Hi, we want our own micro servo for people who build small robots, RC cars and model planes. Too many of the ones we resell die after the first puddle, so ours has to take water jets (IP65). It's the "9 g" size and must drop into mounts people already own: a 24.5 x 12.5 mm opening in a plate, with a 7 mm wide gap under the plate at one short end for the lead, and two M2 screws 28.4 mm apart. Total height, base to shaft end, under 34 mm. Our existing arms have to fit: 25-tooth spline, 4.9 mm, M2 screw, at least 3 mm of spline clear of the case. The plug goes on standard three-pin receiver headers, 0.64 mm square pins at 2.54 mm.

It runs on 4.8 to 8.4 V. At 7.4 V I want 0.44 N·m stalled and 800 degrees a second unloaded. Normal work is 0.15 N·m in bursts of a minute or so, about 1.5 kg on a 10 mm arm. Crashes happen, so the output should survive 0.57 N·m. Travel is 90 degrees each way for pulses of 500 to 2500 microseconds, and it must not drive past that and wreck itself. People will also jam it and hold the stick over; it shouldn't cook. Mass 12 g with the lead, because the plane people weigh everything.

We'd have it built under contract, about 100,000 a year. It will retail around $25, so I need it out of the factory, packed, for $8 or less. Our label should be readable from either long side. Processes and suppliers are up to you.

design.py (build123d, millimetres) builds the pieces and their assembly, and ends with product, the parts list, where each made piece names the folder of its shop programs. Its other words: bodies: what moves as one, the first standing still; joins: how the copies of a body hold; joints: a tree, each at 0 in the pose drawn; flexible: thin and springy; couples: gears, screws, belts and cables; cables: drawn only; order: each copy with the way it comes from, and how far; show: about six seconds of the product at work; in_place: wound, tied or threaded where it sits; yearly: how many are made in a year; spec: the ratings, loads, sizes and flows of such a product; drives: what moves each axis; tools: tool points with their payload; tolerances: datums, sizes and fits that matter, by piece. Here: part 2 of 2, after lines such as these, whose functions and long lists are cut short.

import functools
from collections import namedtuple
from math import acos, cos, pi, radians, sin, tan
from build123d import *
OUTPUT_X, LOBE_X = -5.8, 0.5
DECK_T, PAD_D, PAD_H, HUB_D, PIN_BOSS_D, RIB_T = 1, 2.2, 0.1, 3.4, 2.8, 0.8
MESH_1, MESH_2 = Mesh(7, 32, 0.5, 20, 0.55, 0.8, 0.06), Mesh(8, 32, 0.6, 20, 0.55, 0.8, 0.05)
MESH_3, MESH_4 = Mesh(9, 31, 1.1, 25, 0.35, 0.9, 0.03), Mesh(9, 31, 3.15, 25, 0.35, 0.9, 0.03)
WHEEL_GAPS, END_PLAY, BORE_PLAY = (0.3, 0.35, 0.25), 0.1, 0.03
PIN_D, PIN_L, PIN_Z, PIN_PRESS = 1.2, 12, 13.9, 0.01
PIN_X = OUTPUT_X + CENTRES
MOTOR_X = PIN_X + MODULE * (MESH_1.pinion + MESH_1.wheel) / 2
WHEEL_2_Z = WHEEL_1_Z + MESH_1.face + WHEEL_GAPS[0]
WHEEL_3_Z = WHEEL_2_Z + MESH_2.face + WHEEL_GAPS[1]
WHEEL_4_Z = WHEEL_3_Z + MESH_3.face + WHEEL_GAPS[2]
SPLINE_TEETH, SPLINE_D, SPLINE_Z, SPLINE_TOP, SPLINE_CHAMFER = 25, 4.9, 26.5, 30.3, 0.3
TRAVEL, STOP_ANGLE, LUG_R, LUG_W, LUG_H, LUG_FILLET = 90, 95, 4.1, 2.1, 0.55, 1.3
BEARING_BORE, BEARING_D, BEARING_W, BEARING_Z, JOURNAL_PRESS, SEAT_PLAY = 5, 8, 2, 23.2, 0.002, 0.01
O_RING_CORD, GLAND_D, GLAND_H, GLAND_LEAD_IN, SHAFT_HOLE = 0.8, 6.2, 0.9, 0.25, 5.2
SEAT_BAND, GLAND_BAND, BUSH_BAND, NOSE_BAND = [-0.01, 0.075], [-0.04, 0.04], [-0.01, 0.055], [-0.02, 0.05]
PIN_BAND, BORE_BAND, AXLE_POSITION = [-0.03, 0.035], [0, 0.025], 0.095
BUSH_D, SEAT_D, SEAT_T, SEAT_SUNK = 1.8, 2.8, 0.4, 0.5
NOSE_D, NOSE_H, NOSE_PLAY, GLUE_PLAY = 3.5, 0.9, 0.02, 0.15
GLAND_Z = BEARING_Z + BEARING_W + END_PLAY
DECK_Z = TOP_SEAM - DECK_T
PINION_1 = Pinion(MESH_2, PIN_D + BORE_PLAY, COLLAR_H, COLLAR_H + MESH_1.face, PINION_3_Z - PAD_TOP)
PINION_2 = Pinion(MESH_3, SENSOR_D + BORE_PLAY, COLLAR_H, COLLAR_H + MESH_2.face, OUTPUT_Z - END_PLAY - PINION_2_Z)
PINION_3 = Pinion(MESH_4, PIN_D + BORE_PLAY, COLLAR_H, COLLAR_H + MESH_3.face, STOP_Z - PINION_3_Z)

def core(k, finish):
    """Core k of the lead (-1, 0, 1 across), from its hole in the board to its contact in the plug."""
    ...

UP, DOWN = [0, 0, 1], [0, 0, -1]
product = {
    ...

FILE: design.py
    "joints": [
        {"name": "output", "type": "hinge", "on": "case", "moves": "output", "at": [OUTPUT_X, 0, BEARING_Z + BEARING_W / 2], "axis": UP, "range": [-TRAVEL, TRAVEL]},
        {"name": "third gear", "type": "hinge", "on": "case", "moves": "third gear", "at": [PIN_X, 0, WHEEL_4_Z], "axis": UP},
        # The second gear runs on the sensor shaft, which turns with the output in the deck's bush
        {"name": "second gear", "type": "hinge", "on": "case", "moves": "second gear", "at": [OUTPUT_X, 0, WHEEL_3_Z], "axis": UP},
        {"name": "first gear", "type": "hinge", "on": "case", "moves": "first gear", "at": [PIN_X, 0, WHEEL_2_Z], "axis": UP},
        {"name": "rotor", "type": "hinge", "on": "case", "moves": "rotor", "at": [MOTOR_X, 0, DECK_Z], "axis": UP},
    ],
    "couples": [
        {"follows": "third gear", "drive": "output", "ratio": -MESH_4.wheel / MESH_4.pinion, "between": ["Third pinion-1", "Output gear-1"]},
        {"follows": "second gear", "drive": "third gear", "ratio": -MESH_3.wheel / MESH_3.pinion, "between": ["Second pinion-1", "Third wheel-1"]},
        {"follows": "first gear", "drive": "second gear", "ratio": -MESH_2.wheel / MESH_2.pinion, "between": ["First pinion-1", "Second wheel-1"]},
        {"follows": "rotor", "drive": "first gear", "ratio": -MESH_1.wheel / MESH_1.pinion, "between": ["Motor pinion-1", "First wheel-1"]},
    ],
    # At 7.4 V, 29000 rpm / 217 is 60 degrees in 0.075 s, and 1.4 A give 3.1 mN m; x 217 x 66% that is 0.44 N m, of which the fuse leaves 0.41.
    # A third of it is the working load, for intermittent duty; the controller cuts a stalled motor back to a fifth of its current.
    "drives": [{"joint": "output", "by": ["Motor can-1", "Motor shaft-1"], "rated": 0.15, "peak": 0.41, "speed": 800, "brake": False}],
    "tools": [{"on": "Output gear-1", "at": [OUTPUT_X, 0, SPLINE_TOP], "payload_kg": 1.5}],
    # Rails: VBAT, 4.8 to 8.4 V and 1.6 A stalled, from the receiver by the red and brown cores to J1 and through the fuse F1; +3V3, 10 mA, from the regulator U2.
    # Motor: its tabs are soldered to the MOSFET bridge Q1 to Q4 (5 A, drivers Q5 and Q6). Potentiometer: across +3V3, its wiper to the controller U1.
    # Pulse: yellow core, through R1 to U1. There is no brake or stop button: the receiver cuts the supply.
    "cables": [core(-1, "#e8a818 plastic"), core(0, "#d02c2c plastic"), core(1, "#4a2822 plastic")],
    "order": [
        {"put": ["Middle case-1"]},
        {"put": ["Gear pin-1"], "from": UP, "travel": 5},
        {"group": "motor", "steps": [{"put": ["Motor can-1", "Motor end cap-1", "Motor shaft-1"]}, {"put": ["Motor pinion-1"], "from": UP, "travel": 3}]},
        {"put": ["@motor"], "from": DOWN, "travel": 16},
        {"put": ["Sensor shaft-1"], "from": UP, "travel": 14},
        {"group": "first gear", "steps": [{"put": ["First pinion-1"]}, {"put": ["First wheel-1"], "from": DOWN, "travel": 2}]},
        {"put": ["@first gear"], "from": UP, "travel": 11},
        {"group": "second gear", "steps": [{"put": ["Second pinion-1"]}, {"put": ["Second wheel-1"], "from": DOWN, "travel": 2}]},
        {"put": ["@second gear"], "from": UP, "travel": 11},
        {"group": "third gear", "steps": [{"put": ["Third pinion-1"]}, {"put": ["Third wheel-1"], "from": DOWN, "travel": 3}]},
        {"put": ["@third gear"], "from": UP, "travel": 9},
        # An anvil in the open case clocks and backs the sensor shaft while the output gear and the bearing's inner ring are pressed to their shoulders
        {"put": ["Output gear-1"], "from": UP, "travel": 8},
        {"put": ["Stop plate-1"], "from": UP, "travel": 9},
        {"put": ["Bearing inner ring-1", "Bearing outer ring-1"], "from": UP, "travel": 8},
        # The shaft ring goes on slack, 5 over the spline's 4.9; only the top case's gland squeezes it
        {"put": ["Shaft O-ring-1"], "from": UP, "travel": 6},
        {"put": ["Potentiometer body-1", "Potentiometer rotor-1"], "from": DOWN, "travel": 15},
        {"put": ["Lead boot-1"], "from": DOWN, "travel": 5},
        {"group": "board", "steps": [{"put": ["Control board-1"]}, {"put": ["Supply fuse-1"], "from": UP, "travel": 2}]},
        {"put": ["@board"], "from": DOWN, "travel": 4},
        {"put": ["Seam gasket-1"], "from": UP, "travel": 16},
        {"put": ["Top case-1"], "from": UP, "travel": 16},
        {"group": "cover", "steps": [{"put": ["Bottom cover-1"]}, {"put": ["Seam gasket-2"], "from": UP, "travel": 2}]},
        {"put": ["@cover"], "from": DOWN, "travel": 6},
        {"put": [f"Case screw-{k}" for k in (1, 4, 2, 3)], "from": DOWN, "travel": 21},
        {"put": ["Label-1"], "from": [0, -1, 0], "travel": 3},
        {"put": ["Label-2"], "from": [0, 1, 0], "travel": 3},
        # The plug comes crimped to the lead, whose other end goes through the boot and is soldered in with the board
        {"put": ["Plug housing-1", "Plug contact-1", "Plug contact-2", "Plug contact-3"], "from": UP, "travel": 10},
        {"put": ["Twist tie-1"], "in_place": "wound"},
    ],
    "tolerances": {
        "Top case": {"features": [{"at": [OUTPUT_X + (BEARING_D + SEAT_PLAY) / 2, 0, BEARING_Z + BEARING_W / 2], "size": SEAT_BAND},
                                  {"at": [OUTPUT_X + GLAND_D / 2, 0, GLAND_Z + GLAND_H / 2], "size": GLAND_BAND},
                                  {"at": [PIN_X + PIN_D / 2, 0, BEARING_Z + PIN_D], "size": PIN_BAND, "position": AXLE_POSITION}]},
        "Middle case": {"features": [{"at": [OUTPUT_X, (BUSH_D + BORE_PLAY) / 2, DECK_Z], "size": BUSH_BAND},
                                     {"at": [PIN_X, (PIN_D - PIN_PRESS) / 2, DECK_Z], "size": PIN_BAND, "position": AXLE_POSITION},
                                     {"at": [MOTOR_X, (NOSE_D + NOSE_PLAY) / 2, DECK_Z + DECK_T / 2], "size": NOSE_BAND, "position": AXLE_POSITION}]},
        **{name: {"features": [{"at": [size.bore / 2, 0, size.length / 2], "size": BORE_BAND}]}
           for name, size in (("First pinion", PINION_1), ("Second pinion", PINION_2), ("Third pinion", PINION_3))},
    },
    "show": [{"move": {"output": TRAVEL}, "seconds": 1.3}, {"move": {"output": -TRAVEL}, "seconds": 2.2}, {"move": {"output": TRAVEL / 2}, "seconds": 1.5}, {"move": {"output": 0}, "seconds": 1}],
    "spec": {"grams": 12, "volts": 7.4, "ip": 65, "mates": [["Output gear-1", "M2"]], "loads": [{"joint": "output", "newton_metres": 0.57}]},
}
